A small firm supplies aircraft to crews who inspect bridges, masts and tank roofs. These crews now rope down or hire lifts to take close photographs. They need a quadcopter inspection drone with a steadied gimbal camera, which one person can carry from a van, fly beside steelwork and repair on site.

It must take the fleet's battery: 43.2 V, 10 Ah, 1.85 kg, 84 × 64 × 200 mm, with an XT90 connector in its front face. It must also take the chosen full-frame camera: 100 × 70 × 42.5 mm, 12 V, 0.33 kg with its 35 mm lens, and M3 holes in its base. The parked camera must never touch hard, level ground, wherever it is turned. A crew member must be able to cut motor power by hand on the ground, and the pilot by radio, without relying on software.

| Need | Target or limit |
|---|---|
| Volume | 60 a year |
| Production cost | €9,000, with camera and battery |
| Take-off mass | 6.3 kg |
| Hover | 30 min, 750 W average |
| Camera with its gimbal | 1 kg |
| Plan size, rotors turning | 1.35 × 1.35 m |
| Largest packed piece, propellers apart | 500 mm cube |
| Camera movement | pan ±140°, roll ±40°, straight down to 25° up |
| Heading beside steel | within 1° |
| Thrust load on structure | 50 N a rotor |
| Landing on hard ground | 0.5 m/s, 500 N in all |
| Weather | light rain |
| Damaged rotor or its support | changed on site with one hand tool |
| Remote identification | EN 4709-002 |

The designer's answer:

**What thirty minutes asks of the rotors**

The battery holds 43.2 × 10 = 432 Wh, so 750 W leaves 34.6 minutes to empty. My item-by-item estimate of the mass is 7.15 kg, or 70 N, and I size for that rather than for the 6.3 kg target.

Four 21 inch (533 mm) propellers sweep 0.89 m². Ideal hover power is 70^1.5 / √(2 × 1.225 × 0.89) = 397 W. At an assumed overall efficiency of 0.55 that becomes 720 W, plus about 30 W for electronics. Propellers of 15 inch would need 1.4 times the rotor power and stay up only 25 minutes. With the same gaps, 24 inch ones would span 1.34 m, fill the envelope and lengthen the arms of an aircraft that is already heavy.

The motors stand 656 mm apart, which leaves 123 mm between discs. Hover takes 17.5 N a rotor. The chosen motor gives about 48 N at 4,800 rpm and 1.4 N·m. Since torque follows thrust, hover needs 0.51 N·m against 0.8 rated. At 160 rpm a volt the peak is about 24 A, within the 40 A controller.

**Why the rear rotors hang**

Heading beside steel can't rest on a compass, so it comes from two satellite antennas. On the fuselage they could stand about 300 mm apart, where a 10 mm position error turns the heading by 1.9°. On the rear pods they stand 656 mm apart, and the same error gives 0.9°.

A propeller above an antenna would chop its signal, so the rear motors hang below their pods and leave the tops free. The front motors stand upright, with the radio antennas beneath. One pod serves all four places, turned over at the rear. A 4 mm spacer lowers each rear propeller away from its arm.

**Arms that come off**

Folding arms would need a latch without play and cables that bend at every trip. Instead each arm slides onto an aluminium spigot 38 mm long. A pin clocks it, two M3 screws draw it tight and a plug inside joins its leads. One 2 mm key changes an arm. With the arms off, the body measures about 423 × 356 × 448 mm.

The arms are bought carbon tubes, 22 mm outside and 18 inside. A 20 mm bore would lose 43% of the bending stiffness and bring the arm's first mode toward the hover speed of 48 Hz. I estimate 58 Hz for arm flapping and 39 Hz for airframe twist; a tap test must confirm both.

Where the tube ends, the coupling's stem (17.85 mm outside, 14 bore) alone carries 50 N × 264 mm = 13.2 N·m. That is 38 MPa. Even tripled at its pin hole, it stays under half the yield of 6061-T6.

**A metal frame inside a light shell**

Printed shells could carry the load themselves, but plastic creeps under screws. So two 2 mm aluminium plates, 25 mm apart, join arms, legs, battery tray and gimbal. The shells keep out weather and carry light fittings; the upper one also holds the door that presses the battery home.

In a landing each leg takes 250 N at x = 198 mm, and its screws sit around x = 58. The 35 N·m between them becomes a push and pull of 1.3 kN in plates whose middles are 27 mm apart. The upper plate has the narrower bridges beside the legs, 26 × 2 mm in all, so the mean stress there is 25 MPa. Local bending raises this to an estimated 90 MPa, to be confirmed by a drop test. The leg sockets pass through the hull with clearance at their sides and bear on the frame itself.

Legs straight down from their sockets would stand in the gimbal's way, which sweeps about 107 mm from the pan axis. They therefore splay by 28°.

**Holding the camera still**

Geared servos are cheap, but 0.5° of backlash moves the picture by 87 mm at 10 m. Three direct-drive joints have no backlash. Their small motors suffice only if the load is balanced: roll carries about 0.64 kg, and 1 mm of offset asks 0.006 N·m against 0.06 rated. The arms therefore slide 4 mm either way in their joints, and the camera 3 mm.

Hollow shafts with a 7 mm bore pass the harness. Slip rings would allow endless pan, but ±140° doesn't need it; stop pins keep the cable from winding up. The three joints share bell, shaft, motor and board, which saves set-ups at 60 aircraft a year. Housings and arms are milled from 6061, bells turned.

The gimbal hangs on four silicone dampers, with two pins to catch it if they pull out. Spacers of 10 mm hold their plate close under the belly: 20 mm ones would leave the camera 4.6 mm above the floor when rolled and tilted up, and its balance slides can lower it by 6.3 mm. A threaded ring releases it, and sprung contacts join its supply and signals.

**What the price allows**

I assume €60,000 for moulds for the shells and pods. Over the first year's 60 aircraft that is €1,000 each, a ninth of the cost aim. Printing in ASA needs no tools and stands sunlight. The upper hull must lie flat at two seams, so it is PETG, which shrinks less. Prints scatter, so the joints between shells have a round place that locates, or slots that grow with distance from the middle. Plates are cut by laser, which needs only a drawing.

**Power, stopping and rain**

The battery slides in through the tail onto a floating socket, behind a door with two thumb screws. A distribution board between the frame plates feeds the motors through four switches. A latching button at the tail, or a contact in the radio, opens them with no software between. Both contacts close to stop, so a broken lead doesn't drop the aircraft; it does disable that stop, which must be checked before flight.

Flight controller, computer, radio, satellite receiver and identification transmitter sit on a deck above the battery. Supply, signal and antenna leads run inside the arms. Cooling air enters at the chin and through gills that face downward, and a 40 mm fan blows it out through the belly. The cover sits on a foam gasket. The motors stay open to air, and so to rain.

**Building and servicing it**

The lower plate takes board, arm roots, belly and legs. All board plugs are pushed home before the upper plate closes the frame. Tray, deck and upper hull follow, then arms and cover. The gimbal is built from pan outward, with its harness threaded while the joints are open. Battery and door come next, and propellers last.

**Check against the brief**

- Battery and camera: met. The battery has 0.5 mm of play each side, and the camera's base takes two M3 screws.
- Volume: to be tested, as print hours aren't worked out; no process needs a large tool.
- Cost: not costed; parts, print hours and assembly must still be priced against the €9,000. Printed shells, laser-cut plates, bought tubes and shared joint parts serve it.
- Take-off mass: missed, 7.15 kg estimated against 6.3. Aluminium plates and thick prints are the price of simple processes. Shell walls must get thinner, as far as a test allows; would the buyer accept the excess that remains?
- Hover: to be tested. Thirty minutes at 750 W uses 87% of the battery.
- Camera with gimbal: missed on my estimate, 1.04 kg against 1; to be weighed. Thinner webs in the joints' bells and pockets in arms and cradle must save the 40 g; whether they yield that much, and stay stiff enough, has still to be worked out.
- Plan size: met, 1.19 m square.
- Packed piece: met, 448 mm at most.
- Camera movement: met, with ±160°, ±45°, 90° down and 30° up. The view isn't clear throughout. The far rims of the front propellers lie about 24° above the lens, so at 25° up they cross the picture at about half its height. When the camera looks sideways, the fixed legs stand in the picture. Whether such views will do is still to be asked of the buyer; if not, the gimbal's place and the legs must change.
- Parked camera: met. With the balance slides in mid-travel it clears the floor by 18 mm at the roll stops when level, and by an estimated 14.6 mm when tilted up. With roll arm and cradle both slid 4 mm the wrong way, and the camera 3 mm, it hangs up to 4 × sin 47° + √(4² + 3²) × cos 47° = 6.3 mm lower, which still leaves 8 mm. Grass will touch it anyway.
- Heading: to be tested.
- Thrust load: to be tested on the printed pods; the coupling has ample margin.
- Landing: to be tested. The bonded, printed tees between leg and skid are the weak spot.
- Rain: to be tested.
- Change on site: met by changing the whole arm with its rotor, two screws and one key.
- Power cut: missed by hand while the rotors turn, otherwise to be tested on each aircraft. The button is meant for standing rotors, as in plan it lies only about 70 mm outside a rear propeller's disc; turning rotors are stopped by radio, whose contact must be shown not to rely on the radio's own software. The crew also needs a hand-held stop that opens the four switches from outside the discs, without software; its range and its safety from false stops have to be worked out.
- Remote identification: transmitter fitted, compliance to be tested.

Two more weak spots remain. The distribution board's ground copper may reach 138 °C at peak current, so full thrust must stay brief until measured. Thicker copper or a soldered bar must keep it below 130 °C, the usual limit of FR4, even at lasting full thrust; which of them, and how thick, has still to be worked out with the board's layout. The battery tray has little strength in hand, and its screw heads clear the battery by only 0.85 mm. Before release its walls and rails must be worked out for the battery's load in a landing, and thickened where they fall short.

I haven't drawn the thinner shells, the lighter gimbal, the hand-held stop, the board's copper or any thickening of the tray into the model that follows; the last three hold up its release.

design.py (build123d, millimetres) builds the pieces and their assembly, and ends with product, the parts list, where each made piece names the folder of its shop programs. Its other words: bodies: what moves as one, the first standing still; joins: how the copies of a body hold; joints: a tree, each at 0 in the pose drawn; cables: drawn only; order: each copy with the way it comes from, and how far; show: about six seconds of the product at work; yearly: how many are made in a year; spec: the ratings, loads, sizes and flows of such a product; drives: what moves each axis; tools: tool points with their payload; balances: it walks, flies, swims or balances. Part 1 of 4:

FILE: design.py
"""Inspection quadcopter with a three-axis gimbal camera. The nose points to -y, the aircraft's left to +x."""

import functools
import math

from build123d import *


# Airframe
MOTOR_XY = 328  # the four rotors stand on a square
ARM_Z = 292  # arm axes, and the seam between the hulls
SWEEP = {-1: 38, 1: 42}  # front and rear arms, from the x axis
CORNERS = [(-1, -1), (1, -1), (1, 1), (-1, 1)]  # front right, front left, rear left, rear right
BLADE_ANGLES = [128, 54, 131, 44]
TUBE_D = 22  # carbon tube of arms, legs and skids
TUBE_BORE, ARM_BORE = 20, 18  # the arms' thicker wall keeps their first mode above the hover speed
TUBE_SEAT, TUBE_LEAD = 22.3, 0.5  # bonded sockets and their lead-in
NOTCH_W, NOTCH_L, KEY_W, KEY_L = 3.05, 3.5, 2.9, 3  # a key or pin in a notch of the tube's end clocks each bonded joint
PIN_D, PIN_L, SMALL_PIN_D, SMALL_PIN_L = 3, 8, 2, 6  # ISO 8734
PIN_SEAT, PIN_SLIP, SMALL_PIN_SEAT, SMALL_PIN_SLIP = PIN_D - 0.03, PIN_D + 0.03, SMALL_PIN_D + 0.03, SMALL_PIN_D + 0.05  # the small ones are set with retaining compound
PIN_FREE = PIN_D + 0.1  # where a pin only guides
M2_CLEAR, M25_CLEAR, M3_CLEAR = 2.4, 2.9, 3.4
INSERT_L, INSERT_SUNK = 4, 0.2  # heat-set inserts stand in holes of d + 1
PILOT_D, PILOT_H, PILOT_PLAY = 6, 1, 0.3  # spigots round the screws that locate covers and caps
SHELL_SCATTER = 0.005  # of its distance from the middle: so far a shell's hole is slotted each way, as the shells shrink unequally

# Fuselage
WALL = 2
NOSE_Y, TAIL_Y, SIDE_X = -142, 176, 75
PLAN = [(38, NOSE_Y), (SIDE_X, -92), (SIDE_X, 92), (26, TAIL_Y)]  # left half
PLAN_R = 4
BELLY_Z, BELLY_INSET = 259, 16
STUB, STUB_R = 33, 4  # section of the waist, its stubs and the sleeves
WAIST_LOW, WAIST_TOP = ARM_Z - STUB / 2, ARM_Z + STUB / 2
BLENDS = [38, 20, 45, 12]  # waist radii: nose to stub, stub to flank, flank to rear stub, rear stub to tail
RAMP_END = 352
RAMP = [(-1.2, 319, 9.5), (1, 330, 12.8), (4, 337, 15.5), (9, 341.5, 17.3), (18, 345.3, 18.5)]  # front stub into the shoulder: rise, start along the arm, half width
FLANK_X, FLANK_FRONT, FLANK_LOW, FLANK_TOP = 67, -90, 316, 381  # sunk panel
COVER_Z, BROW_Z, DECK_Z, TOP_Z = 412, 417, 429, 446
TOP_INSET = 15
STEP_Y, STEP_FOOT = 18, 33  # where the raised front of the cover falls to its rear deck
HUMP_X, HUMP_FRONT = 65.5, -120
HAUNCH_Y = (10, 72)  # square shoulders of the rear deck
SEAM = 0.4  # chamfer at each seam
COVER_SCREWS = [(s * x, y) for x, y in ((44, -123), (70, -5), (19, 169)) for s in (-1, 1)]
COVER_SEAT_Z = 416.5
COVER_HEADINGS = [216.5, -36.5, 180, 0, 90, 90]  # of the wall beside each screw
GASKET_IN, GASKET_OUT, GASKET_T, GASKET_ROOM = 8.5, 2.5, 1.5, 1
HULL_SCREWS = [(s * x, y) for x, y in ((40, -127), (66, -50), (14, 165)) for s in (-1, 1)]
HULL_SEAT_Z = 284.5
DOOR_Y, DOOR_LOW, DOOR_TOP, DOOR_GAP = 136, 300, 402, 0.3  # battery door
DOOR_SCREW_Z = (305, 397)
DOOR_PILOT_D, DOOR_PILOT_L, DOOR_PILOT_BORE, SILL_L = 8, 3, 6, 16
DOOR_SLOT, DOOR_POCKET_SLOT = 0.3, 0.6  # so far the door's upper pilot with its holes, and its pocket in the hull, are drawn out up and down
BUTTON_AT = (57.5, 122, 394)  # arming and stop button on the left tail facet
STRIP_T, STRIP_SUNK, STRIP_END = 2.3, 3, 0
STRIP_CHIN, STRIP_BROW, STRIP_REAR = 19.5, 26.5, 24  # half widths
STRIP_FOOT_Y, STRIP_SCREWS = -108, [(-10, -114), (10, -114)]
GRILLE_PITCH, GRILLE_W, GRILLE_Y = 11.4, 4.5, (-100, -8)
CHIN_PITCH, CHIN_W = 7, 3.6
LENS_Z, LENS_HOLE = 378, 16
RANGER_Z, RANGER_PITCH, RANGER_HOLE = 331, 11, 10
SENSOR_Y = -118  # face that the nose sensors stand on
SENSOR_POSTS = [(x, z) for x in (-15, 15) for z in (318, 392)]
SENSOR_SCREWS = [(-6, LENS_Z), (6, LENS_Z), (0, RANGER_Z - 10), (0, RANGER_Z + 10)]
FAN_Y, FAN_Z, FAN_S, FAN_T, FAN_P, FAN_BORE, FAN_HUB = 128, 266, 40, 10, 32, 37.4, 21  # 40 mm fan, which blows out through the belly
FAN_SCREWS = [(x * FAN_P / 2, FAN_Y + y * FAN_P / 2) for x, y in CORNERS]
LOUVRE_W, LOUVRE_PITCH = 3.4, 5  # under the fan
INLET_X, INLET_L, INLET_W, INLET_PITCH, INLETS = 71, 5, 3, 7, 17  # gills that face down under the flank's overhang

# Inner frame
PLATE_T, FRAME_GAP, SHEET_T = 2, 25, 1.5  # the frame's two plates; deck and sensor plate
FRAME_LOW, FRAME_TOP = ARM_Z - FRAME_GAP / 2, ARM_Z + FRAME_GAP / 2
FRAME_UNDER, FRAME_OVER = FRAME_LOW - PLATE_T, FRAME_TOP + PLATE_T
FRAME_X, FRAME_SIDE = 70.5, (-24, 80)  # the plates' half width, and from where to where the hull makes room for it
ROOT_AT = 308  # seam of stub and sleeve, from the motor along the arm
SPIGOT_D, SPIGOT_L, SPIGOT_BORE = 21.96, 38, 13
NECK_D, NECK_L, HEAD_D, HEAD_W, HEAD_L, HEAD_BORE, ROOT_STEP = 27, 54, 38, 30, 20, 21, 4
ROOT_ROW, ROOT_THREAD, ROOT_DRILL, ROOT_REAM = 11.5, 7.2, 8, PIN_L - PLATE_T + 0.5
ROOT_BOLTS = [(NECK_L + x, s * ROOT_ROW) for x in (4, HEAD_L - 4) for s in (-1, 1)]
ROOT_PINS = [(NECK_L + HEAD_L / 2, s * ROOT_ROW) for s in (-1, 1)]
ROOT_KEY, ROOT_SOCKET_KEY, INSERT_KEY = -4.5, -22, 4.9  # pins along the spigot: for the arm, and for the socket, which it enters to this radius
CLINCH_HOLE = 4.2
WEB_L, WEB_T, WEB_THREAD = 24, 6, 8  # between the plates, over each leg
STRUTS = [(-47, -52), (47, -52)]  # two more, lengthwise, take the shear between the legs and the front arms
BOARD_W, BOARD_L, BOARD_T, BOARD_POST = 76, 96, 1.6, 8  # distribution board
BOARD_Z = FRAME_UNDER + BOARD_POST
BOARD_HOLES = [(33 * x, 43 * y) for x, y in CORNERS]
ARM_PLUG_X, SIDE_PLUG_Y, STOP_PLUG_Y = 20, (-28, 34), (4, 15)  # its outlets
BATTERY_W, BATTERY_L, BATTERY_H, BATTERY_EDGE, BATTERY_NOSE = 84, 200, 64, 5, 3
BATTERY_Y, BATTERY_Z = -88, 311  # its front face and underside
TRAY_PLAY, TRAY_FRONT, TRAY_TOP, TRAY_RAIL = 0.5, 7, 380, 8
TRAY_MOUTH, TRAY_FLARE = (110, 122), 4
FELT_W, FELT_L, FELT_T, FELT_GAP, FELT_Y = 5, 170, 2, 1.5, 10  # under the tray's lips, on the battery's chamfers
RISER_X, ANCHOR_X, ANCHOR_L, ANCHOR_Y, ANCHOR_Z = 58, 56.5, 14, (-71, 49.5), 365  # where the harness climbs the tray, and its anchors
TIE_W, TIE_T, TIE_HEAD, TIE_X = 2.5, 1, (5, 3.6, 4.7), (54.5, 59.3)  # cable tie, and the inside of its loop
TRAY_SCREWS = [(x, y) for x in (-18, 18) for y in (-72, 98)]
DECK_POSTS = [(x, y) for x in (-47, 47) for y in (-60, 52)]
SOCKET_Z, SOCKET_PITCH, CONTACT_X, CONTACT_D, CONTACT_Y = 345, 36, 5.45, 4.5, -7.5  # XT90
SOCKET_FLOAT, SOCKET_FLANGE, BUSH_HOLE, BUSH_LIP = 1, 2, 5, 1.5  # it floats on two rubber bushes, so that the rails alone locate the battery
BUSH_L = SOCKET_FLANGE + 2 * BUSH_LIP
DECK_TOP = TRAY_TOP + SHEET_T
FC_DAMPER = 8
AVIONICS = {  # centre, size, screw holes and top sockets from the centre
    "controller": ((0, -25), (44, 84, 16), [(17 * x, 36 * y) for x, y in CORNERS], [(x, 16 * k) for x in (-12, 12) for k in range(-2, 3)]),
    "computer": ((0, 68), (58, 86, 20), [(24 * x, 37 * y) for x, y in CORNERS], [(x, -28) for x in (-18, -6, 6, 18)]),
    "radio": ((41, -22), (30, 50, 12), [(0, -20), (0, 20)], [*((x, -15) for x in (-9, -3, 3, 9)), (6, -3), (-6, -3), (6, 14)]),
    "receiver": ((-41, -22), (30, 50, 12), [(0, -20), (0, 20)], [(-6, 14), (0, 14), (6, -3)]),
    "beacon": ((0, -85), (36, 20, 8), [(-13, 0), (13, 0)], [(4, 0)]),
}
PORT_W, PORT_L, PORT_DEPTH = 5, 8, 3

# Arms: x runs from the motor toward the fuselage, z toward the propeller
TUBE_FROM = 38
SLEEVE_FROM, SLEEVE_FULL, SLEEVE_TIP, SLEEVE_GAP = 240, 268, 26, 0.3
SLEEVE_SCREWS, SPACER_D = (277, 297), 6
COUPLING_AT, COUPLING_D, COUPLING_SOCKET, COUPLING_FLOOR, COUPLING_FLAT = 264, 26, 22, 3, 12.5
STEM_D, STEM_L, STEM_BORE, STEM_KEY = ARM_BORE - 0.15, 35, 14, COUPLING_AT - 2.5  # its end in the tube
ARM_CONTACTS = [(-1.9, -3, 2.5), (1.9, -3, 2.5), (3.8, 0.8, 1.5), (-3.8, 0.8, 2.5), (0, 1.8, 2.5)]  # y, z, diameter: plus, minus, signal, two coaxial
PLUG_FLANGE, PLUG_L, PLUG_PIN_L, RECEPTACLE_L = 1.4, 13, 7, 20
POD_R, POD_BACK, POD_CORNER, POD_ROOM = 36, 39, 5, 34.3
POD_RIM, POD_SEAM = 14, -15
POD_MOUTH, POD_COLLAR, POD_POST = 61, 27, 12.4
VENT_Z, VENT_H, VENT_L, VENT_STEP = 0, 2, 10, 24
CLAMP_SCREWS, CLAMP_SEAT = [(46.5, -14.5), (46.5, 14.5)], 4
CAP_KNEE, CAP_END, CAP_INSET, CAP_SEAT = -25, -41, 9, -20
CAP_SCREWS = [(-30, 0), (33.5, -30.5), (33.5, 30.5)]
MOTOR_D, MOTOR_FOOT, MOTOR_TOP, MOTOR_SEAT, MOTOR_Z = 67, -5, 21, 26, 3
MOTOR_PLATE_T, MOTOR_PLATE_D = 3, 68
LEDGE_Z, LEDGE_BORE, LEDGE_BOSS = MOTOR_Z + MOTOR_FOOT - MOTOR_PLATE_T, 62, 10
LIMITER_D, LIMITER_FLANGE, LIMITER_T = 5, 8, 1  # metal sleeves through the ledge take the screws' force
MOTOR_BEARING_Z = (-3, 9)
ESC_L, ESC_W, ESC_H, ESC_GRIP = 42, 24, 9, 3.2
ESC_SCREWS = [(-17.5, 0), (17.5, 0)]
PROP_PILOT, PROP_SCREWS, PROP_HUB_T = 4, [(-6, 0), (6, 0)], 4.5  # propeller hub: 4 pilot, two M3 at 12
PROP_PLATE_D, PROP_PLATE_T = 20, 2
PROP_SPACER = 4  # lowers the hanging propellers, whose blades bend up toward the arm
BLADE = [  # 21 x 6.3 inch: radius, chord before and behind the axis, angle, thickness
    (14, 11.5, 11.5, 0, 4.2), (26, 11.5, 11.5, 3, 4.2), (38, 13, 15.5, 11, 4.1), (50, 15.3, 24.5, 16, 4), (62, 16, 30.5, 17, 3.8), (76, 16, 32.3, 16.5, 3.6), (90, 16, 32, 15.3, 3.4),
    (130, 16, 27.5, 11.3, 2.9), (175, 15.5, 21.7, 8.3, 2.3), (215, 14.2, 16.8, 6.8, 1.8), (240, 11.8, 13.8, 6.2, 1.4), (254, 8.6, 12, 5.9, 1.2), (262, 4.5, 11, 5.6, 0.9), (265, 0, 10.5, 5.5, 0.8)]
GNSS_D, GNSS_TOP_D, GNSS_H, GNSS_SUNK = 44, 41.5, 33, 7
GNSS_PAD, GNSS_HOLE, DRAIN_D, DRAIN_X = 34, 11, 2.5, 10
WELL_Z = CAP_END + GNSS_SUNK + GASKET_ROOM  # floor of the antenna's well
SHIELD_D, SHIELD_T, SHIELD_SCREWS = 46, 1, [(23, -20), (23, 20)]
SMA_D, SMA_L, SMA_NUT, SMA_HOLE, SMA_SPOTS = 6.35, 9, 2, 6.5, [(0, 0), (12, 0)]  # SMA bulkhead, 1/4-36
ROD_L, ELBOW_DROP, ELBOW_L = 100, 16, 82

# Landing gear
SKID_X, SKID_Y, SKID_Z, SKID_L = 198, 6, 16, 350
SPLAY = 28
LEG_FROM, LEG_L = 12, 272  # along the leg from the skid's axis
TEE_D, TEE_L = 27, 84
TEE_WEB = [(0, 12.6, 36), (9, 12.9, 29), (14, 13.2, 21), (20, 13.4, 15.6), (27, 13.5, 13.7), (36, 13.5, 13.55)]  # height, half width, half length
SOCKET_MOUTH, SOCKET_NECK, SOCKET_FLANGE_AT, SOCKET_COVE = 246, 270, 283, 8  # along the leg
SOCKET_W, SOCKET_BORE, SOCKET_POCKET = 47, 14, 8
SOCKET_X, SOCKET_TOP, SOCKET_SEAT = (43.3, 70), 274, 272  # its land on the frame, its ledge under the hull, and its screws' seat
LEG_KEY = LEG_FROM + LEG_L - 2
WEB_X, WEB_Y, WEB_HOLES = 58, (SKID_Y - 19, SKID_Y + 19), [(-8, 0), (8, 0)]
LEG_SCREWS = [(WEB_X + x, y) for x, _ in WEB_HOLES for y in WEB_Y]
FOOT_CAP, FOOT_SHOE, FOOT_W, FOOT_PLUG, FOOT_DRAFT = 3, 24, 23.8, 10, 0.6

# Gimbal
PAN_Y, PAN_Z = -7, 190  # each joint is placed by the seam between its housing and its bell
ROLL_Y, ROLL_Z = 67, 91
TILT_X, TILT_Y = 42, -38  # set so that all three axes pass through the centre of the mass that they carry
DAMPER_T, DAMPER_H, DAMPER_HOLE, DAMPER_POST = 2, 19, 8, 10  # short posts keep the parked camera off the ground
DAMPER_TOP = BELLY_Z - DAMPER_POST - DAMPER_T  # underside of the upper plate
DAMPER_LOW = DAMPER_TOP - DAMPER_H - DAMPER_T  # underside of the lower plate
DAMPER_SPOTS = [(30 * x, PAN_Y + 23 * y) for x, y in CORNERS]
DAMPER_POSTS = [(36 * x, PAN_Y + 66 * y) for x, y in CORNERS]
KEEPER_D, KEEPER_HEAD, KEEPER_PLAY = 3, 12, 3  # pins through two dampers, which catch the gimbal if those pull out
HARNESS_HOLE, GROMMET_D = 12, 15
# One joint: z runs from the seam toward the bell
JOINT_D, HOUSING_L, COVER_L, JOINT_LEAD = 40, 27, 4, 0.3
MOTOR_ROOM, BULKHEAD, BOARD_ROOM, BOARD_SEAT = 37.9, (-14, -11), 36, -24.5
BOSS_D, BOSS_COLLAR, STACK = 17.95, 20, (-8.5, -0.5)
BEARING_D, BEARING_BORE, BEARING_W, BEARING_FLANGE = 15, 10, 4, 0.8
LOBE_R, LOBE_CIRCLE, LOBE_ANGLES, LOBE_THREAD = 3.2, 15.8, (30, 150, 270), 5.5
PHASE_HOLE, PHASE_HOLE_AT = 5.5, (14.5, 0)  # passes the motor's plug
STOP_CIRCLE, STOP_TOP, PAN_STOPS, JOINT_STOPS = 17.8, STACK[0] - 0.2, [180], [-60, 60]  # pins in the bulkhead
TAB_END, TAB_CUT, TAB_CIRCLE, TAB_ANGLE = BULKHEAD[1] + 0.4, 6, 17, 19  # the bell's tab meets them 13 degrees off its middle: pan stops at 167, roll at 47, tilt at 107
BEARING_SEAT = BEARING_D - 0.01  # a light press with retaining compound: the thin ring bears no more
LUG_Z, LUG_R, LUG_SCREWS = (-23, -13), 32, [(-6.5, 26), (6.5, 26)]
LUG_HOLE, LINER_BORE, LINER_L = 7, 6.4, 15  # passes the harness's plugs; the liner reaches past the hole's inner edge
BELL_GAP, BELL_WEB, BELL_L = 0.4, (1.8, 9), 17
SKIRT_D, MAGNET_SEAT, ROTOR_D, ROTOR_BORE, STATOR_D = 37.4, 35.05, 35, 31.6, 31
SHAFT_BORE, SHAFT_HEAD, SHAFT_PRESS, SHAFT_TIP, SHAFT_PITCH = 7, 13, 10.03, 8.95, 0.75
SHAFT_SEAT_D, SHAFT_SEAT_Z = 13.5, BELL_WEB[1] - 1.2
SHIM_D, SHIM_BORE, SHIM_T, NUT_T, MAGNET_T = 12, BEARING_BORE + 0.1, 1, 3, 2
SPACER_Z = BULKHEAD[0] - BEARING_FLANGE + BEARING_W
SPACER_L = BEARING_FLANGE - BEARING_W - SPACER_Z
SHIM_Z = BULKHEAD[0] - BEARING_FLANGE - SHIM_T
NUT_Z, MAGNET_Z = SHIM_Z - NUT_T, BOARD_SEAT + 1.4
JOINT_BOARD_D, JOINT_BOARD_T, JOINT_BOARD_SLOT, RIM_RELIEF, COVER_ROOM, COVER_PAD = 35.6, 1, (6, 8), 0.4, 33.6, 5.6
JOINT_PLUGS = {"in": (0, 13.6), "out": (0, -7.6), "motor": (10.6, 0)}  # all on the board's back, where a finger reaches them
PHASE_NOTCH = (4, 15)  # in the board's rim: its width, and the radius at which it begins
BAR_W, BAR_T, BAR_PLAY = 20, 8, 0.1
BAR_SCREWS, BAR_TRIM = [(8.5 * x, 6 * y) for x, y in CORNERS], 4  # each arm slides so far either way, to balance another lens
BLOCK_W, BLOCK_FACE, BLOCK_SCREWS = 21, 22.5, (-7, 7)  # on the bell's cheek, round the lock screw
LOCK_Z = BELL_WEB[1] + BAR_T / 2
WAY_W, WAY_FROM, WAY_DEPTH, ARM_GROOVE, GROOVE_W, GROOVE_DEPTH = 4, 17, 13.5, 21, 6, 4.5  # cable ways in the arms
LID_W, LID_T, LID_SQUEEZE = 5, 2, 0.3
FOOT_T, NOTCH_RELIEF = 4, 4.5
PAN_ARM = dict(tail=-19, knee=49, drop=54, seam=ROLL_Y - PAN_Y, axis=PAN_Z - BELL_WEB[1] - ROLL_Z)
ROLL_ARM = dict(tail=-32, knee=30, drop=35, seam=TILT_X, axis=ROLL_Y - BELL_WEB[1] - TILT_Y)
CRADLE_TOP, CRADLE_REACH, CRADLE_RELIEF, CAMERA_SCREWS = 19, 78, 1.6, (-10, 6)
CAMERA_W, CAMERA_H, CAMERA_D = 100, 70, 38.5
CAMERA_HOLES, CAMERA_SIDE_SCREW = 10, (-30, 6)  # its base holes behind the front face; its side hole below the lens axis and behind that face
CAMERA_RISE, CAMERA_AHEAD, CAMERA_TRIM = 3, 8, 3  # lens axis over the tilt axis, front face before it, and the travel of its slots
CAMERA_SEAT = 2  # counterbores in the cradle
GYRO_L, GYRO_W, GYRO_T, GYRO_Y, GYRO_PLAY, GYRO_COVER_T = 35.6, 16.6, 1, 29, 0.4, 1.5  # the board in the cradle's underside
GYRO_ROOM, GYRO_SCREWS, GYRO_PLUG = (25, 15, 3.6), [(-15, 0), (15, 0)], (-8.4, 0)
CAMERA_AT = (TILT_X - BELL_L - CAMERA_W / 2, TILT_Y - CAMERA_AHEAD, ROLL_Z + CAMERA_RISE)  # middle of its front face
BAYONET_H, BAYONET_D, BAYONET_LIP, BAYONET_CLAW_D, BAYONET_CLAW_W = 4, 46.1, 1.5, 49.6, 14  # Sony E-mount
FLANGE_D, FLANGE_Z = 44, (-24.5, -22)  # on the pan housing, for the lock ring
RING_D, RING_H, RING_LIP, RING_THREAD, RING_PITCH = 51, 15, 2, 46, 1  # M46 x 1
RING_SCALLOP_R, RING_SCALLOP, RING_SCALLOP_H = 16, 1.3, 9
BRAKE_D, BRAKE_CORD, BRAKE_Z, BRAKE_BORE, BRAKE_L = 44, 1.5, (6, 8), 46.68, 4.8  # an O-ring in silicone grease, squeezed by a tenth, keeps the ring from shaking loose
MOUNT_H = DAMPER_LOW - (PAN_Z - FLANGE_Z[0])
MOUNT_FLOOR, MOUNT_HOLE = 4.5, 20
KEY_CIRCLE, KEY_ANGLE, KEY_PIN_L, KEY_PIN_OUT = 15.5, 210, 12, 8  # the key enters the mount before the ring's thread can
PADS_D, PADS_T, PADS_BOSS, PADS_PEG = 19, 2, 12, (8, 0)  # contact block on the gimbal
PINS_D, PINS_STROKE, PINS_EAR = 16, 1.5, 2  # sprung contacts on the aircraft

# Arming button, as sold
BUTTON_BARREL, BUTTON_HEAD, BUTTON_HEAD_H, BUTTON_BUTTON, BUTTON_RAISE, BUTTON_TRAVEL = 12, 14, 1.5, 9, 0.3, 1.5
BUTTON_THREAD_L, BUTTON_DEPTH, BUTTON_TABS, BUTTON_TAB_L, BUTTON_NUT = 12, 18, [(-2.5, 0), (2.5, 0)], 5, 14

UP = (Align.CENTER, Align.CENTER, Align.MIN)
CUT = Mode.SUBTRACT


def ring_of(radius, angles):
    return [(radius * math.cos(math.radians(a)), radius * math.sin(math.radians(a))) for a in angles]


DIAGONALS = (45, 135, 225, 315)
MOTOR_SCREWS = ring_of(16, DIAGONALS)  # motor base: four M3 on a 32 circle
LEDGE_SCREWS = ring_of(29, DIAGONALS)
CAP_DRAINS = ring_of(20, range(60, 301, 40))
GNSS_SCREWS = ring_of(13.3, (60, 180, 300))
LOBES = ring_of(LOBE_CIRCLE, LOBE_ANGLES)
MOUNT_SCREWS, PINS_SCREWS = ring_of(14, range(0, 360, 90)), ring_of(14, DIAGONALS[1::2])
(PAN_KEY,), (MOUNT_KEY,) = ring_of(KEY_CIRCLE, [KEY_ANGLE]), ring_of(KEY_CIRCLE, [90 - KEY_ANGLE])
GIMBAL_CONTACTS = [(0, 0), *ring_of(5.5, range(0, 360, 45))]  # coaxial in the middle; two each for plus and minus, the camera's supply, CAN


def on_arm(corner, along, across=0):
    """A point in plan: along the arm from its motor, and across it toward the flank."""
    (sx, sy), a = corner, math.radians(SWEEP[corner[1]])
    return (sx * (MOTOR_XY - along * math.cos(a) + across * math.sin(a)), sy * (MOTOR_XY - along * math.sin(a) - across * math.cos(a)))


def arm_place(corner):
    (x0, y0), (x1, y1) = on_arm(corner, 0), on_arm(corner, 1)
    return Location((x0, y0, ARM_Z), (0, 0, math.degrees(math.atan2(y1 - y0, x1 - x0))))


FRAME_BOLTS = [on_arm(c, ROOT_AT + x, y) for c in CORNERS for x, y in ROOT_BOLTS]
FRAME_PINS = [on_arm(c, ROOT_AT + x, y) for c in CORNERS for x, y in ROOT_PINS]
LOCATING_PINS, CLOCKING_PINS = FRAME_PINS[0::2], FRAME_PINS[1::2]  # one dowel locates each root block; the one toward the flank only clocks it
WEB_SCREWS = [(s * x, y) for s in (-1, 1) for x, y in LEG_SCREWS]
STRUT_SCREWS = [(x, y + along) for x, y in STRUTS for along, _ in WEB_HOLES]
LEG = Pos(SKID_X, SKID_Y, SKID_Z) * Rot(0, -SPLAY, 0)  # the left one: z runs up the leg, y along the skid
TAIL_NORMAL = Vector(PLAN[3][1] - PLAN[2][1], PLAN[2][0] - PLAN[3][0], 0).normalized()


# Features that many pieces share; each works in the BuildPart that is open
def post(d, z0, z1, spots=((0, 0),), mode=Mode.ADD):
    with Locations(*[(x, y, min(z0, z1)) for x, y in spots]):
        Cylinder(d / 2, abs(z1 - z0), align=UP, mode=mode)


def bore(d, z0, z1, spots=((0, 0),)):
    post(d, z0, z1, spots, CUT)


def notch(d, z0, z1, spots, headings):
    """Bores that are open to one side, so that no feather edge is left where they meet a slope."""
    with BuildSketch(level(min(z0, z1))) as slots:
        for spot, heading in zip(spots, headings):
            with Locations(Location((*spot, 0), heading)):
                SlotCenterPoint((d, 0), (2 * d, 0), d)
    extrude(slots.sketch, abs(z1 - z0), mode=CUT)


def radial_slots(d, z0, z1, spots, mode=CUT):
    """Slots that point to the middle of the fuselage or pod, and grow with their distance from it."""
    with BuildSketch(level(min(z0, z1))) as slots:
        for x, y in spots:
            SlotCenterPoint((x, y), (x * (1 + SHELL_SCATTER), y * (1 + SHELL_SCATTER)), d)
    extrude(slots.sketch, abs(z1 - z0), mode=mode)


def peg(d, starts, way, length, mode=Mode.ADD):
    with Locations(*[Plane(origin=s, z_dir=way).location for s in starts]):
        Cylinder(d / 2, length, align=UP, mode=mode)


def block(xs, ys, zs, mode=Mode.ADD):
    with Locations((min(xs), min(ys), min(zs))):
        Box(*(abs(b - a) for a, b in (xs, ys, zs)), align=Align.MIN, mode=mode)


def countersink(d, starts, way):
    """The seat of an ISO 10642 head; way points into the work."""
    with Locations(*[Plane(origin=s, z_dir=way).location for s in starts]):
        Cone(1.12 * d, 0.5 * d, 0.62 * d, align=UP, mode=CUT)


def tube_lead_in(mouth, way):
    with Locations(Plane(origin=mouth, z_dir=way).location):
        Cone(TUBE_SEAT / 2 + TUBE_LEAD, TUBE_SEAT / 2 - TUBE_LEAD, 2 * TUBE_LEAD, align=UP, mode=CUT)


def outline(points, plane=Plane.XY):
    """A face through points (x, y), or (x, y, radius) where the corner is rounded."""
    with BuildSketch(plane) as sketch:
        corners = [p[:2] for p in points]
        turn = sum(a[0] * b[1] - a[1] * b[0] for a, b in zip(corners, corners[1:] + corners[:1]))
        Polygon(*(corners if turn > 0 else corners[::-1]), align=None)
        for x, y, *r in points:
            if r and r[0]:
                fillet(sketch.vertices().sort_by_distance((x, y, 0))[0], r[0])
    return sketch.sketch


def both_sides(half):
    return [*half, *[(-p[0], *p[1:]) for p in reversed(half)]]


def turned(profile, mode=Mode.ADD):
    """Revolves (radius, z) points about Z."""
    revolve(outline(profile, Plane.XZ), Axis.Z, mode=mode)


def rounded(w, h, r, plane=Plane.XY, at=(0, 0)):
    with BuildSketch(plane) as sketch, Locations(at):
        RectangleRounded(w, h, r)
    return sketch.sketch


def disc(d):
    with BuildSketch() as sketch:
        Circle(d / 2)
    return sketch.sketch


def level(z):
    return Plane.XY.offset(z)


def across(y):
    """The plane of x and z at y; its normal points to the nose."""
    return Plane.XZ.offset(-y)


# Fuselage
def inset_by(points, by):
    """The corners of an anticlockwise polygon whose sides have moved inward."""
    out = []
    for a, b, c in zip(points[-1:] + points[:-1], points, points[1:] + points[:1]):
        m, n = (Vector(p[1] - q[1], q[0] - p[0]).normalized() for p, q in ((a, b), (b, c)))
        shift = (m + n) * (by / (1 + m.dot(n)))
        out.append((b[0] + shift.X, b[1] + shift.Y))
    return out


def plan(z, inset=0):
    return outline([(*p, PLAN_R) for p in inset_by(both_sides(PLAN), inset)], level(z))


def waist_plan(z, wall):
    """The band round the fuselage with its four stubs."""
    def meet(corner, side, a, b):
        p, q = Vector(on_arm(corner, ROOT_AT, side)), Vector(on_arm(corner, ROOT_AT + 1, side))
        normal = Vector(b[1] - a[1], a[0] - b[0])
        return tuple(p + (q - p) * ((Vector(a) - p).dot(normal) / (q - p).dot(normal)))[:2]
    front, rear, h, core = CORNERS[1], CORNERS[2], STUB / 2, inset_by(both_sides(PLAN), 0.2)  # the blends run out just inside the fuselage
    half = [meet(front, -h, core[-1], core[0]), on_arm(front, ROOT_AT, -h), on_arm(front, ROOT_AT, h), meet(front, h, *core[1:3]),
            meet(rear, h, *core[1:3]), on_arm(rear, ROOT_AT, h), on_arm(rear, ROOT_AT, -h), meet(rear, -h, *core[2:4]), core[3]]
    radii = [BLENDS[0] + wall, 0, 0, BLENDS[1] + wall, BLENDS[2] + wall, 0, 0, BLENDS[3] + wall, PLAN_R + 2]
    return outline([(*p, r) for p, r in zip(inset_by(both_sides(half), wall), radii + radii[::-1])], level(z))


def ramp_section(rise, start, half):
    wide = half + (RAMP_END - start) / 2
    return outline([(start, -half, 5), (RAMP_END, -wide), (RAMP_END, wide), (start, half, 5)], level(STUB / 2 + rise))


@functools.cache
def hull_body(wall=0):
    """The fuselage up to the cover; with a wall, the room inside it."""
    lean = wall * (math.sqrt(2) - 1)
    with BuildPart() as waist:
        extrude(waist_plan(WAIST_LOW + wall, wall), STUB - 2 * wall)
        if not wall:
            ends = [Vector(*on_arm(c, ROOT_AT), z) for c in CORNERS for z in (WAIST_LOW, WAIST_TOP)]
            fillet([e for e in waist.edges() if abs(e.center().Z - ARM_Z) > 1 and min((e.center() - p).length for p in ends) > 1], STUB_R)
    with BuildPart() as hull:
        loft([plan(BELLY_Z + wall, BELLY_INSET + lean), plan(WAIST_LOW + lean, wall), plan(COVER_Z + wall, wall)], ruled=True)
        x, out = FLANK_X - wall, SIDE_X + 1
        ledge = (SIDE_X - STUB_R - wall, WAIST_TOP - 1 - lean)
        flank = [(out, ledge[1] - out + ledge[0]), ledge, (x, FLANK_LOW - lean, 5),
                 (x, FLANK_TOP + lean, 3), (out, FLANK_TOP + lean + out - x)]
        for s in (-1, 1):
            extrude(outline([(s * p[0], *p[1:]) for p in flank], across(FLANK_FRONT - wall)), TAIL_Y - FLANK_FRONT, dir=(0, 1, 0), mode=CUT)
        add(waist.part)
        if not wall:
            for corner in CORNERS[:2]:
                loft([arm_place(corner) * ramp_section(*section) for section in RAMP])
    return hull.part


@functools.cache
def cover_body(wall=0):
    """The stepped, faceted cover; with a wall, the room inside it."""
    slope = TOP_INSET / (TOP_Z - BROW_Z)
    with BuildPart() as hump:
        extrude(outline(both_sides([(HUMP_X + 6, COVER_Z + 1), (HUMP_X + 6, DECK_Z - 8), (HUMP_X, TOP_Z)]), across(HUMP_FRONT)), STEP_FOOT - HUMP_FRONT, dir=(0, 1, 0))
        extrude(plan(COVER_Z, 0.2), TOP_Z - COVER_Z, mode=Mode.INTERSECT)
        fillet(hump.faces().sort_by(Axis.Y)[0].edges().filter_by(Axis.Z), 4)
        fillet(hump.faces().sort_by(Axis.Z)[-1].edges().filter_by(lambda e: e.center().Y < STEP_FOOT - 1), 2)
    with BuildPart() as cover:
        loft([plan(COVER_Z - wall, wall), plan(BROW_Z - wall / 2, wall), plan(TOP_Z - wall, TOP_INSET + wall * (1.15 - slope))], ruled=True)
        if not wall:
            fillet(cover.edges().group_by(Axis.Z)[-1], 2)
            add(hump.part)
        step = [(STEP_Y - wall - 4, TOP_Z - wall + 4 * (TOP_Z - DECK_Z) / (STEP_FOOT - STEP_Y)), (STEP_FOOT - wall, DECK_Z - wall, 3), (TAIL_Y, DECK_Z - wall), (TAIL_Y, TOP_Z + 5)]
        extrude(outline(step, Plane.YZ), SIDE_X + 1, both=True, mode=CUT)
        if not wall:
            haunch = both_sides([(SIDE_X, COVER_Z + 1), (SIDE_X, DECK_Z - 7, 3), (SIDE_X - 2.5, DECK_Z, 2)])
            extrude(outline(haunch, across(HAUNCH_Y[0])), HAUNCH_Y[1] - HAUNCH_Y[0], dir=(0, 1, 0))
    return cover.part


def slice_of(body, z0, z1):
    """The part of a body between two heights, with the edge of each seam broken."""
    with BuildPart() as part:
        add(body)
        block((-2 * SIDE_X, 2 * SIDE_X), (-2 * TAIL_Y, 2 * TAIL_Y), (z0, z1), Mode.INTERSECT)
        for z in {z0, z1} & {ARM_Z, COVER_Z}:
            chamfer(part.edges().filter_by(lambda e: abs((e @ 0).Z - z) + abs((e @ 1).Z - z) < 1e-4), SEAM)
    return part.part


def lengthwise(shell):
    """A shell with its nose toward +x, as it lies on the printer's bed."""
    with BuildPart() as part:
        add(shell, rotation=(0, 0, 90))
    return part.part


def neck_holes():
    for corner in CORNERS:
        start = Vector(*on_arm(corner, ROOT_AT - 1), ARM_Z)
        peg(NECK_D + 0.6, [start], Vector(*on_arm(corner, ROOT_AT), ARM_Z) - start, 8, CUT)


def screw_lobes(z0, z1):
    """Bosses for the screws between the hulls, each tied to the nearest wall."""
    with BuildPart() as lobes:
        post(10.5, z0, z1, HULL_SCREWS)
        for (x, y), way in zip(HULL_SCREWS, [(0, -1), (0, -1), (-1, 0), (1, 0), (0, 1), (0, 1)]):
            reach = [NOSE_Y + 1 - y, 0, TAIL_Y - 1 - y][way[1] + 1]
            block(*(((x, way[0] * (SIDE_X - 1)), (y - 1.5, y + 1.5)) if way[0] else ((x - 1.5, x + 1.5), (y, y + reach))), (z0, z1))
    return lobes.part


def make_lower_hull():
    skin = slice_of(hull_body(), BELLY_Z - 1, ARM_Z)
    with BuildPart() as room:
        add(hull_body(WALL))
        add(screw_lobes(BELLY_Z, ARM_Z + 1), mode=CUT)
        bore(9, BELLY_Z, FRAME_UNDER, DAMPER_POSTS)  # posts that carry the gimbal's screws to the frame
        bore(8, BELLY_Z, BELLY_Z + 7, STRIP_SCREWS)
        block((-FAN_S / 2 - 0.5, FAN_S / 2 + 0.5), (FAN_Y - FAN_S / 2 - 0.5, FAN_Y + FAN_S / 2 + 0.5), (BELLY_Z, FAN_Z), CUT)  # the fan's seat
        post(FAN_BORE, BELLY_Z + WALL, FAN_Z, [(0, FAN_Y)])
        for s in (-1, 1):  # walls round the leg sockets
            block((s * (SOCKET_X[0] - 2.3), s * SIDE_X), (SKID_Y - SOCKET_W / 2 - 2.3, SKID_Y + SOCKET_W / 2 + 2.3), (BELLY_Z, FRAME_UNDER), CUT)
    with BuildSketch(level(BELLY_Z)) as louvre, Locations((0, FAN_Y)):
        with GridLocations(LOUVRE_PITCH, 1, 7, 1):
            Rectangle(LOUVRE_W, FAN_S)
        Circle(FAN_BORE / 2 - 0.5, mode=Mode.INTERSECT)
    with BuildPart() as hull:
        add(skin)
        add(room.part, mode=CUT)
        for s in (-1, 1):
            x = SIDE_X - WALL
            lip = [(x + 0.5, ARM_Z - 5), (x + 0.5, ARM_Z), (x - 0.2, ARM_Z), (x - 0.2, ARM_Z + 2), (x - 0.7, ARM_Z + 3), (x - 1.7, ARM_Z + 3), (x - 1.7, ARM_Z - 2)]
            extrude(outline([(s * u, v) for u, v in lip], across(-42)), 95, dir=(0, 1, 0))  # locates the upper hull
            for outer, top in ((SIDE_X + 1, SOCKET_TOP), (SOCKET_X[1] + 0.3, FRAME_UNDER)):  # the socket bears on the frame itself
                block((s * (SOCKET_X[0] - 0.3), s * outer), (SKID_Y - SOCKET_W / 2 - 0.3, SKID_Y + SOCKET_W / 2 + 0.3), (BELLY_Z - 1, top), CUT)
        neck_holes()
        radial_slots(M3_CLEAR, BELLY_Z, ARM_Z, HULL_SCREWS + DAMPER_POSTS)
        radial_slots(6.2, BELLY_Z, HULL_SEAT_Z, HULL_SCREWS)
        extrude(louvre.sketch, WALL, mode=CUT)
        bore(3.5, BELLY_Z + WALL, FAN_Z, FAN_SCREWS)
        bore(3.5, BELLY_Z, BELLY_Z + 5.5, STRIP_SCREWS)
        bore(HARNESS_HOLE, BELLY_Z, BELLY_Z + WALL, [(0, PAN_Y)])
        block((-16.5, 16.5), (NOSE_Y - 1, NOSE_Y + BELLY_INSET - 1), (BELLY_Z + 2, WAIST_LOW - 2), CUT)  # air inlet behind the chin vents
    return lengthwise(hull.part)


def gasket_land(z, inner, lobe):
    """The opening inside the cover's seat, less a lobe at each screw."""
    with BuildSketch(level(z)) as land:
        add(plan(0, inner))
        with Locations(*COVER_SCREWS):
            Circle(lobe / 2, mode=CUT)
    return land.sketch


def door_plan(gap):
    """The tail behind the door's edges, which are square to the wall."""
    along = (Vector(PLAN[3]) - Vector(PLAN[2])).normalized()
    edge = Vector(PLAN[2]) + along * ((DOOR_Y - PLAN[2][1]) / along.Y + gap)
    inner, outer = (tuple(edge + TAIL_NORMAL * s)[:2] for s in (-2 * WALL, WALL))
    return outline(both_sides([inner, outer, (outer[0], TAIL_Y + 1)]), level(DOOR_LOW))


def door_pegs(d, y, length, slot, mode=Mode.ADD):
    """From y toward the nose at the door's screws: the lower one is round and locates the door, the upper one is oblong and only clocks it."""
    with BuildSketch(across(y)) as pegs:
        with Locations((0, DOOR_SCREW_Z[0])):
            Circle(d / 2)
        with Locations((0, DOOR_SCREW_Z[1])):
            SlotCenterToCenter(2 * slot, d, rotation=90)
    extrude(pegs.sketch, length, mode=mode)


def make_upper_hull():
    seat = COVER_Z - GASKET_ROOM
    with BuildPart() as room:
        add(hull_body(WALL))
        block((-SIDE_X, SIDE_X), (NOSE_Y, TAIL_Y), (seat - 9, COVER_Z + 5), CUT)
        loft([plan(seat - 9, WALL), plan(seat - 2, GASKET_IN + 0.5), plan(seat, GASKET_IN + 0.5)], ruled=True)  # ledge for the gasket
        for spot, heading in zip(COVER_SCREWS[:4], COVER_HEADINGS):  # lobes on gussets
            bore(12.5, seat - 8, seat, [spot])
            loft([Pos(*spot, seat - 8) * disc(12.5), Pos(*spot, seat - 21) * Pos(*ring_of(5.2, [heading])[0]) * disc(1)], mode=CUT)
        extrude(plan(seat, WALL), 5)
        block((-FRAME_X - 0.5, FRAME_X + 0.5), FRAME_SIDE, (ARM_Z, FRAME_OVER + 0.4))  # clears the frame's upper plate
        add(screw_lobes(ARM_Z - 1, ARM_Z + 7.5), mode=CUT)
        sill, face = BATTERY_Z - 0.2, TAIL_Y - WALL  # the battery slides level from the sill onto its rails
        extrude(outline([(TAIL_Y - SILL_L, ARM_Z - 1), (TAIL_Y, ARM_Z - 1), (TAIL_Y, sill - 0.8), (face, sill - 0.8), (face - 2, sill), (TAIL_Y - SILL_L, sill)], Plane.YZ), 20, both=True, mode=CUT)
        block((-20, 20), (TAIL_Y - SILL_L, TAIL_Y), (DOOR_SCREW_Z[1] - DOOR_POCKET_SLOT - 6, seat - 1), CUT)  # lintel
        block((-SIDE_X, SIDE_X), (TAIL_Y - 14, TAIL_Y), (DOOR_TOP, seat), CUT)
        for x, z in SENSOR_POSTS:
            gusset = [(NOSE_Y, z + 4), (SENSOR_Y, z + 4), (SENSOR_Y, z - 4), (NOSE_Y, z - 25)]
            extrude(outline(gusset, Plane.YZ.offset(x)), 4, both=True, mode=CUT)
    with BuildPart() as doorway:
        extrude(door_plan(0), DOOR_TOP - DOOR_LOW)
        extrude(plan(ARM_Z, WALL), COVER_Z - ARM_Z, mode=CUT)
    with BuildPart() as hull:
        add(slice_of(hull_body(), ARM_Z, COVER_Z))
        add(room.part, mode=CUT)
        add(doorway.part, mode=CUT)
        post(PILOT_D, seat, COVER_Z + PILOT_H, COVER_SCREWS)
        bore(3.5, COVER_Z - 5, COVER_Z + PILOT_H, COVER_SCREWS)
        bore(4, ARM_Z, ARM_Z + 6, HULL_SCREWS)
        neck_holes()
        door_pegs(DOOR_PILOT_D + PILOT_PLAY, face, DOOR_PILOT_L + INSERT_SUNK, DOOR_POCKET_SLOT, CUT)
        peg(4, [(0, face, z) for z in DOOR_SCREW_Z], (0, -1, 0), DOOR_PILOT_L + 7, CUT)
        for s in (-1, 1):  # gills square to the sloping wall, so that they leave no feather edge
            overhang = Plane((s * INLET_X, 0, FLANK_TOP + INLET_X - FLANK_X), x_dir=(s, 0, 1), z_dir=(-s, 0, 1))
            with BuildSketch(overhang), GridLocations(1, INLET_PITCH, 1, INLETS):
                SlotOverall(INLET_L, INLET_W)
            extrude(amount=WALL + 0.5, mode=CUT)
        peg(3.5, [(x, SENSOR_Y, z) for x, z in SENSOR_POSTS], (0, -1, 0), 6, CUT)
        peg(LENS_HOLE, [(0, NOSE_Y, LENS_Z)], (0, 1, 0), WALL, CUT)
        with BuildSketch(across(NOSE_Y)), Locations((0, RANGER_Z)):
            SlotCenterToCenter(RANGER_PITCH, RANGER_HOLE + 0.5, rotation=90)
        extrude(amount=-WALL, mode=CUT)
        peg(BUTTON_BARREL + 0.2, [Vector(BUTTON_AT) + TAIL_NORMAL], -TAIL_NORMAL, 5, CUT)
    return lengthwise(hull.part)


def strip_plan(z, play=0):
    """The nose strip from above, where it lies on the cover."""
    brow = NOSE_Y + TOP_INSET
    return outline(both_sides([(STRIP_BROW + play, NOSE_Y - 5), (STRIP_BROW + play, brow), (STRIP_REAR + play, STRIP_END + play, 3)]), level(z))

def make_cover():
    floor, front = TOP_Z - STRIP_SUNK, NOSE_Y + 4
    with BuildPart() as room:
        add(cover_body(WALL))
        block((-SIDE_X, SIDE_X), (NOSE_Y, TAIL_Y), (COVER_Z - 5, COVER_Z + WALL), CUT)
        extrude(plan(COVER_Z - 1, GASKET_IN + 0.5), WALL + 1)  # the rim that presses on the gasket
        bore(12.5, COVER_Z - 1, COVER_Z + WALL, COVER_SCREWS)
        notch(10.5, COVER_Z, TOP_Z, COVER_SCREWS, COVER_HEADINGS)  # bosses, tied to the wall
        block((-STRIP_BROW - WALL, STRIP_BROW + WALL), (front, STRIP_END + 8), (floor - WALL, TOP_Z), CUT)
    with BuildPart() as cover:
        add(slice_of(cover_body(), COVER_Z, TOP_Z + 1))
        add(room.part, mode=CUT)
        extrude(strip_plan(floor, 0.2), STRIP_SUNK, mode=CUT)  # closed under the grille: rain runs off over the brow
        block((-18.3, 18.3), (STRIP_END, STRIP_END + 5.5), (floor, floor + 1.6), CUT)  # takes the strip's tongue
        radial_slots(PILOT_D + PILOT_PLAY, COVER_Z, COVER_Z + PILOT_H, COVER_SCREWS)
        radial_slots(M25_CLEAR, COVER_Z, COVER_SEAT_Z, COVER_SCREWS)
        radial_slots(5.2, COVER_SEAT_Z, TOP_Z, COVER_SCREWS)
        for k, rise in enumerate((5.5, 3, 6.5)):
            notch(5, COVER_SEAT_Z + rise, TOP_Z, COVER_SCREWS[2 * k:2 * k + 2], COVER_HEADINGS[2 * k:])
    return lengthwise(cover.part)


def make_gasket():
    # Foam strip under the cover
    with BuildPart() as gasket:
        extrude(plan(0, GASKET_OUT), GASKET_T)
        extrude(gasket_land(0, GASKET_IN, 12), GASKET_T, mode=CUT)
        bore(PILOT_D + 1.2, 0, GASKET_T, COVER_SCREWS)
    return gasket.part


def make_nose_strip():
    nose, chin, brow, floor, t = NOSE_Y - 0.1, NOSE_Y + BELLY_INSET, NOSE_Y + TOP_INSET, TOP_Z - STRIP_SUNK, STRIP_T
    sunk = STRIP_SUNK * TOP_INSET / (TOP_Z - BROW_Z)
    side = [(STRIP_FOOT_Y, BELLY_Z), (chin - 0.2, BELLY_Z), (nose, WAIST_LOW - 0.1), (nose, BROW_Z + 0.1), (brow - sunk - 0.15, floor), (STRIP_END, floor),
            (STRIP_END, TOP_Z), (STRIP_END - 7, TOP_Z + t, 8), (brow - 1.5, TOP_Z + t, 2), (NOSE_Y - t, BROW_Z + 0.5, 3), (NOSE_Y - t, WAIST_LOW - 1, 3),
            (chin - 1, BELLY_Z - t, 3), (STRIP_FOOT_Y, BELLY_Z - t)]
    front = both_sides([(STRIP_CHIN, BELLY_Z - 5), (STRIP_CHIN, WAIST_LOW), (STRIP_BROW - 0.1, TOP_Z + 5)])
    with BuildPart() as strip:
        extrude(outline(side, Plane.YZ), STRIP_BROW + 1, both=True)
        extrude(outline(front, across(NOSE_Y - 5)), -NOSE_Y + 10, dir=(0, 1, 0), mode=Mode.INTERSECT)
        extrude(strip_plan(BELLY_Z - 5), TOP_Z - BELLY_Z + 10, mode=Mode.INTERSECT)
        block((-18, 18), (STRIP_END - 1, STRIP_END + 5), (floor, floor + 1.4))  # tongue
        for k in range(4):
            x = (k - 1.5) * GRILLE_PITCH
            extrude(rounded(GRILLE_W, GRILLE_Y[1] - GRILLE_Y[0], 1.5, level(floor), (x, sum(GRILLE_Y) / 2)), 10, mode=CUT)
            block((x - GRILLE_W / 2, x + GRILLE_W / 2), (GRILLE_Y[1] - 3, STRIP_END), (TOP_Z - 0.5, TOP_Z + 5), CUT)
        for k in range(5):
            x = (k - 2) * CHIN_PITCH
            block((x - CHIN_W / 2, x + CHIN_W / 2), (NOSE_Y - 5, chin + 2), (BELLY_Z - 5, WAIST_LOW - 3.5), CUT)
        peg(LENS_HOLE, [(0, NOSE_Y, LENS_Z)], (0, -1, 0), 5, CUT)
        peg(RANGER_HOLE, [(0, NOSE_Y, RANGER_Z + s * RANGER_PITCH / 2) for s in (-1, 1)], (0, -1, 0), 5, CUT)
        bore(M25_CLEAR, BELLY_Z - 5, BELLY_Z, STRIP_SCREWS)
    return strip.part


PAD_T, PAD_SQUEEZE = 12, 3
PUSHER_Y, PUSHER_Z, PUSHER_W = BATTERY_Y + BATTERY_L + PAD_T - PAD_SQUEEZE, BATTERY_Z + BATTERY_H / 2, 30


def make_tail_door():
    # Its pusher keeps the battery on its socket; two hollow pilots locate it and hold its screws captive
    face, tip = TAIL_Y - WALL, TAIL_Y - WALL - DOOR_PILOT_L
    with BuildPart() as door:
        extrude(plan(DOOR_LOW + DOOR_GAP), DOOR_TOP - DOOR_LOW - 2 * DOOR_GAP)
        extrude(plan(DOOR_LOW, WALL), DOOR_TOP - DOOR_LOW, mode=CUT)
        extrude(door_plan(DOOR_GAP), DOOR_TOP - DOOR_LOW, mode=Mode.INTERSECT)
        with BuildSketch(across(TAIL_Y - 1)), Locations((0, PUSHER_Z)):
            Rectangle(PUSHER_W, 2.4)
            Rectangle(2.4, PUSHER_W)
        extrude(amount=TAIL_Y - 1 - PUSHER_Y)
        peg(PUSHER_W + 2, [(0, PUSHER_Y, PUSHER_Z)], (0, 1, 0), WALL)
        door_pegs(DOOR_PILOT_D, face, DOOR_PILOT_L, DOOR_SLOT)
        chamfer(door.edges().filter_by(lambda e: abs((e @ 0).Y - tip) + abs((e @ 1).Y - tip) < 1e-4), 0.4)
        door_pegs(DOOR_PILOT_BORE, face, DOOR_PILOT_L, DOOR_SLOT, CUT)
        door_pegs(M3_CLEAR, TAIL_Y, WALL, DOOR_SLOT, CUT)
    return door.part


def make_battery_pad():
    # Foam between pusher and battery
    with BuildPart() as pad:
        post(PUSHER_W, 0, PAD_T)
    return pad.part


# Inner frame
def frame_plate(windows, holes, dowel):
    front, rear, lobe = CORNERS[1], CORNERS[2], ROOT_AT + NECK_L - 1
    half = [(14, -112, 5), (*on_arm(front, lobe, -16), 3), (*on_arm(front, lobe, 16), 3), (54, -32, 6), (FRAME_X, -19, 4), (FRAME_X, 58, 8),
            (*on_arm(rear, lobe, 16), 3), (*on_arm(rear, lobe, -16), 3), (26, 108, 6)]
    with BuildPart() as plate:
        extrude(outline(both_sides(half)), PLATE_T)
        for w, h, at in windows:
            extrude(rounded(w, h, 5, at=at), PLATE_T, mode=CUT)
        bore(M3_CLEAR, 0, PLATE_T, FRAME_BOLTS + WEB_SCREWS + STRUT_SCREWS)
        bore(dowel, 0, PLATE_T, LOCATING_PINS)
        bore(PIN_FREE, 0, PLATE_T, CLOCKING_PINS)
        bore(CLINCH_HOLE, 0, PLATE_T, holes)
    return plate.part


def make_lower_plate():
    # Carries the distribution board and the gimbal; two bridges tie the legs together
    return frame_plate([(44, 18, (0, -28)), (56, 26, (0, SKID_Y)), (44, 36, (0, -68)), (44, 56, (0, 66))], DAMPER_POSTS + BOARD_HOLES, PIN_SLIP)


def make_upper_plate():
    # Carries the battery tray; its open notch drops over the battery's leads, which are plugged in by then
    risers = [(12, 18, (s * 57, ANCHOR_Y[1])) for s in (-1, 1)]
    return frame_plate([(20, 36, (0, -106)), (52, 40, (0, -41)), (56, 26, (0, SKID_Y)), (52, 22, (0, 42)), (44, 24, (0, 77)), *risers], TRAY_SCREWS, PIN_FREE)


def make_leg_web():
    # Ties the plates together over the legs and behind the front arms
    with BuildPart() as web:
        Box(WEB_L, WEB_T, FRAME_GAP, align=UP)
        bore(2.5, 0, FRAME_GAP, WEB_HOLES)
        bore(3, 0, WEB_THREAD, WEB_HOLES)
        bore(3, FRAME_GAP - WEB_THREAD, FRAME_GAP, WEB_HOLES)
    return web.part


def make_root_block():
    # Spigot for the arm's coupling, and a head that is dowelled and screwed to both frame plates; the origin is the shoulder
    end, c, flat = NECK_L + HEAD_L, 0.5, FRAME_GAP / 2
    profile = [(-SPIGOT_L, SPIGOT_BORE / 2), (-SPIGOT_L, SPIGOT_D / 2 - 1), (-SPIGOT_L + 1, SPIGOT_D / 2), (0, SPIGOT_D / 2), (0, NECK_D / 2), (NECK_L, NECK_D / 2, 1),
               (NECK_L, HEAD_D / 2), (end - c, HEAD_D / 2), (end, HEAD_D / 2 - c), (end, HEAD_BORE / 2), (ROOT_STEP + 1.5, HEAD_BORE / 2), (ROOT_STEP, SPIGOT_BORE / 2)]
    with BuildPart() as root:
        revolve(outline(profile), Axis.X)
        for s in (-1, 1):
            block((NECK_L - 2, end), (-HEAD_D, HEAD_D), (s * flat, s * HEAD_D), CUT)
            block((NECK_L - 2, end), (s * HEAD_W / 2, s * HEAD_D), (-flat, flat), CUT)
            for d, depth, spots in ((3, ROOT_THREAD, ROOT_BOLTS), (2.5, ROOT_DRILL, ROOT_BOLTS), (PIN_SEAT, ROOT_REAM, ROOT_PINS), (PIN_D - 0.2, ROOT_REAM + 0.6, ROOT_PINS)):
                bore(d, s * flat, s * (flat - depth), spots)
        bore(3, 0, NECK_D, [(x - ROOT_AT, 0) for x in SLEEVE_SCREWS])
        bore(SMALL_PIN_SEAT, 0, NECK_D, [(ROOT_KEY, 0), (ROOT_SOCKET_KEY, 0)])
    return root.part


ANCHORS = [(s, y) for s in (-1, 1) for y in ANCHOR_Y]
TRAY_X, TRAY_FLOOR, TRAY_RIM, TRAY_LIP = BATTERY_W / 2 + TRAY_PLAY, FRAME_OVER + WALL, TRAY_TOP - 2, 4.5
LIP_Z = BATTERY_Z + BATTERY_H - BATTERY_EDGE - TRAY_PLAY + FELT_GAP * math.sqrt(2)  # where a lip leaves the wall


def tray_section(y, flare=0):
    return outline(both_sides([(TRAY_X + WALL + flare, FRAME_OVER), (TRAY_X + WALL + flare, TRAY_RIM + flare)]), across(y))


def tray_room(y, flare=0):
    x, rail, lip = TRAY_X + flare, BATTERY_Z - flare / 2, LIP_Z + flare
    return outline(both_sides([(TRAY_X - TRAY_RAIL, TRAY_FLOOR), (TRAY_X - TRAY_RAIL, rail), (x, rail), (x, lip), (x - TRAY_LIP, lip + TRAY_LIP), (x - TRAY_LIP, TRAY_RIM + flare + 1)]), across(y))


def make_battery_tray():
    # Rails with a flared mouth for the battery, a seat for its socket, posts for the deck and anchors for the harness
    x, front, (throat, mouth) = TRAY_X, BATTERY_Y - TRAY_FRONT, TRAY_MOUTH
    with BuildPart() as tray:
        loft([tray_section(front), tray_section(throat), tray_section(mouth, TRAY_FLARE)], ruled=True)
        loft([tray_room(BATTERY_Y), tray_room(throat), tray_room(mouth, TRAY_FLARE)], ruled=True, mode=CUT)
        extrude(rounded(54, 30, 5, level(FRAME_OVER), (0, mouth)), WALL, mode=CUT)
        with BuildSketch(Plane.YZ):
            with Locations(*[(y, SOCKET_Z - 2) for y in (-29, 21, 82)]):
                Rectangle(30, 30, rotation=45)
        extrude(amount=x + WALL, both=True, mode=CUT)
        for y in (-35, 25, 72):
            extrude(rounded(54, 50 if y < 50 else 32, 5, level(FRAME_OVER), (0, y)), WALL, mode=CUT)
        for s in (-1, 1):
            block((s * 24, s * x), (front, BATTERY_Y - WALL), (BATTERY_Z + 4, TRAY_TOP), CUT)
        block((-24, 24), (front, BATTERY_Y - WALL), (SOCKET_Z + 9, TRAY_TOP), CUT)
        anchor = [(x + 1, ANCHOR_Z - 5 - ANCHOR_X + x + 1), (ANCHOR_X, ANCHOR_Z - 5), (ANCHOR_X, ANCHOR_Z + 5), (x + 1, ANCHOR_Z + 5)]
        for s, y in ANCHORS:
            extrude(outline([(s * u, v) for u, v in anchor], across(y)), ANCHOR_L / 2, both=True)
            block((s * TIE_X[0], s * (TIE_X[0] - TIE_T - 1)), (y - ANCHOR_L / 2, y + ANCHOR_L / 2), (ANCHOR_Z - TIE_W / 2 - 0.5, ANCHOR_Z + TIE_W / 2 + 0.5), CUT)
        post(8.5, FRAME_OVER, TRAY_TOP, DECK_POSTS)
        bore(4, TRAY_TOP - 6, TRAY_TOP, DECK_POSTS)
        bore(M3_CLEAR, FRAME_OVER, TRAY_FLOOR, TRAY_SCREWS)
        bore(6.4, FRAME_OVER, FRAME_OVER + 3, FRAME_BOLTS + STRUT_SCREWS)  # over the heads of the frame's bolts
        block((-11.5 - SOCKET_FLOAT, 11.5 + SOCKET_FLOAT), (front, BATTERY_Y), (SOCKET_Z - 5.5 - SOCKET_FLOAT, SOCKET_Z + 5.5 + SOCKET_FLOAT), CUT)
        peg(3.5, [(s * SOCKET_PITCH / 2, front, SOCKET_Z) for s in (-1, 1)], (0, 1, 0), TRAY_FRONT - 1.6, CUT)
    return tray.part


def make_battery_felt():
    # Presses the battery onto its rails and centres it
    with BuildPart() as felt:
        Box(FELT_W, FELT_L, FELT_T, align=UP)
    return felt.part


def unit_holes(name):
    (x, y), _, holes, _ = AVIONICS[name]
    return [(x + u, y + v) for u, v in holes]


UNIT_SCREWS = [p for name in AVIONICS if name != "controller" for p in unit_holes(name)]


def make_deck():
    with BuildPart() as deck:
        extrude(outline(both_sides([(22, -96, 4), (53, -65, 4), (53, 57, 4), (30, 112, 4)])), SHEET_T)
        for w, h, at in ((22, 70, (0, -28)), (36, 62, (0, 68)), (18, 26, (39, -22)), (18, 26, (-39, -22)), (14, 30, (40, 26)), (14, 30, (-40, 26))):
            extrude(rounded(w, h, 4, at=at), SHEET_T, mode=CUT)
        bore(M3_CLEAR, 0, SHEET_T, DECK_POSTS + unit_holes("controller"))
        bore(M25_CLEAR, 0, SHEET_T, UNIT_SCREWS)
    return deck.part


def make_sensor_plate():
    # Lies in x and height
    low, high = SENSOR_POSTS[0][1], SENSOR_POSTS[1][1]
    with BuildPart() as plate:
        extrude(rounded(40, high - low + 10, 4, at=(0, (low + high) / 2)), SHEET_T)
        extrude(rounded(26, 20, 4, at=(0, (LENS_Z + RANGER_Z) / 2 + 3)), SHEET_T, mode=CUT)
        bore(M25_CLEAR, 0, SHEET_T, SENSOR_POSTS + SENSOR_SCREWS)
    return plate.part
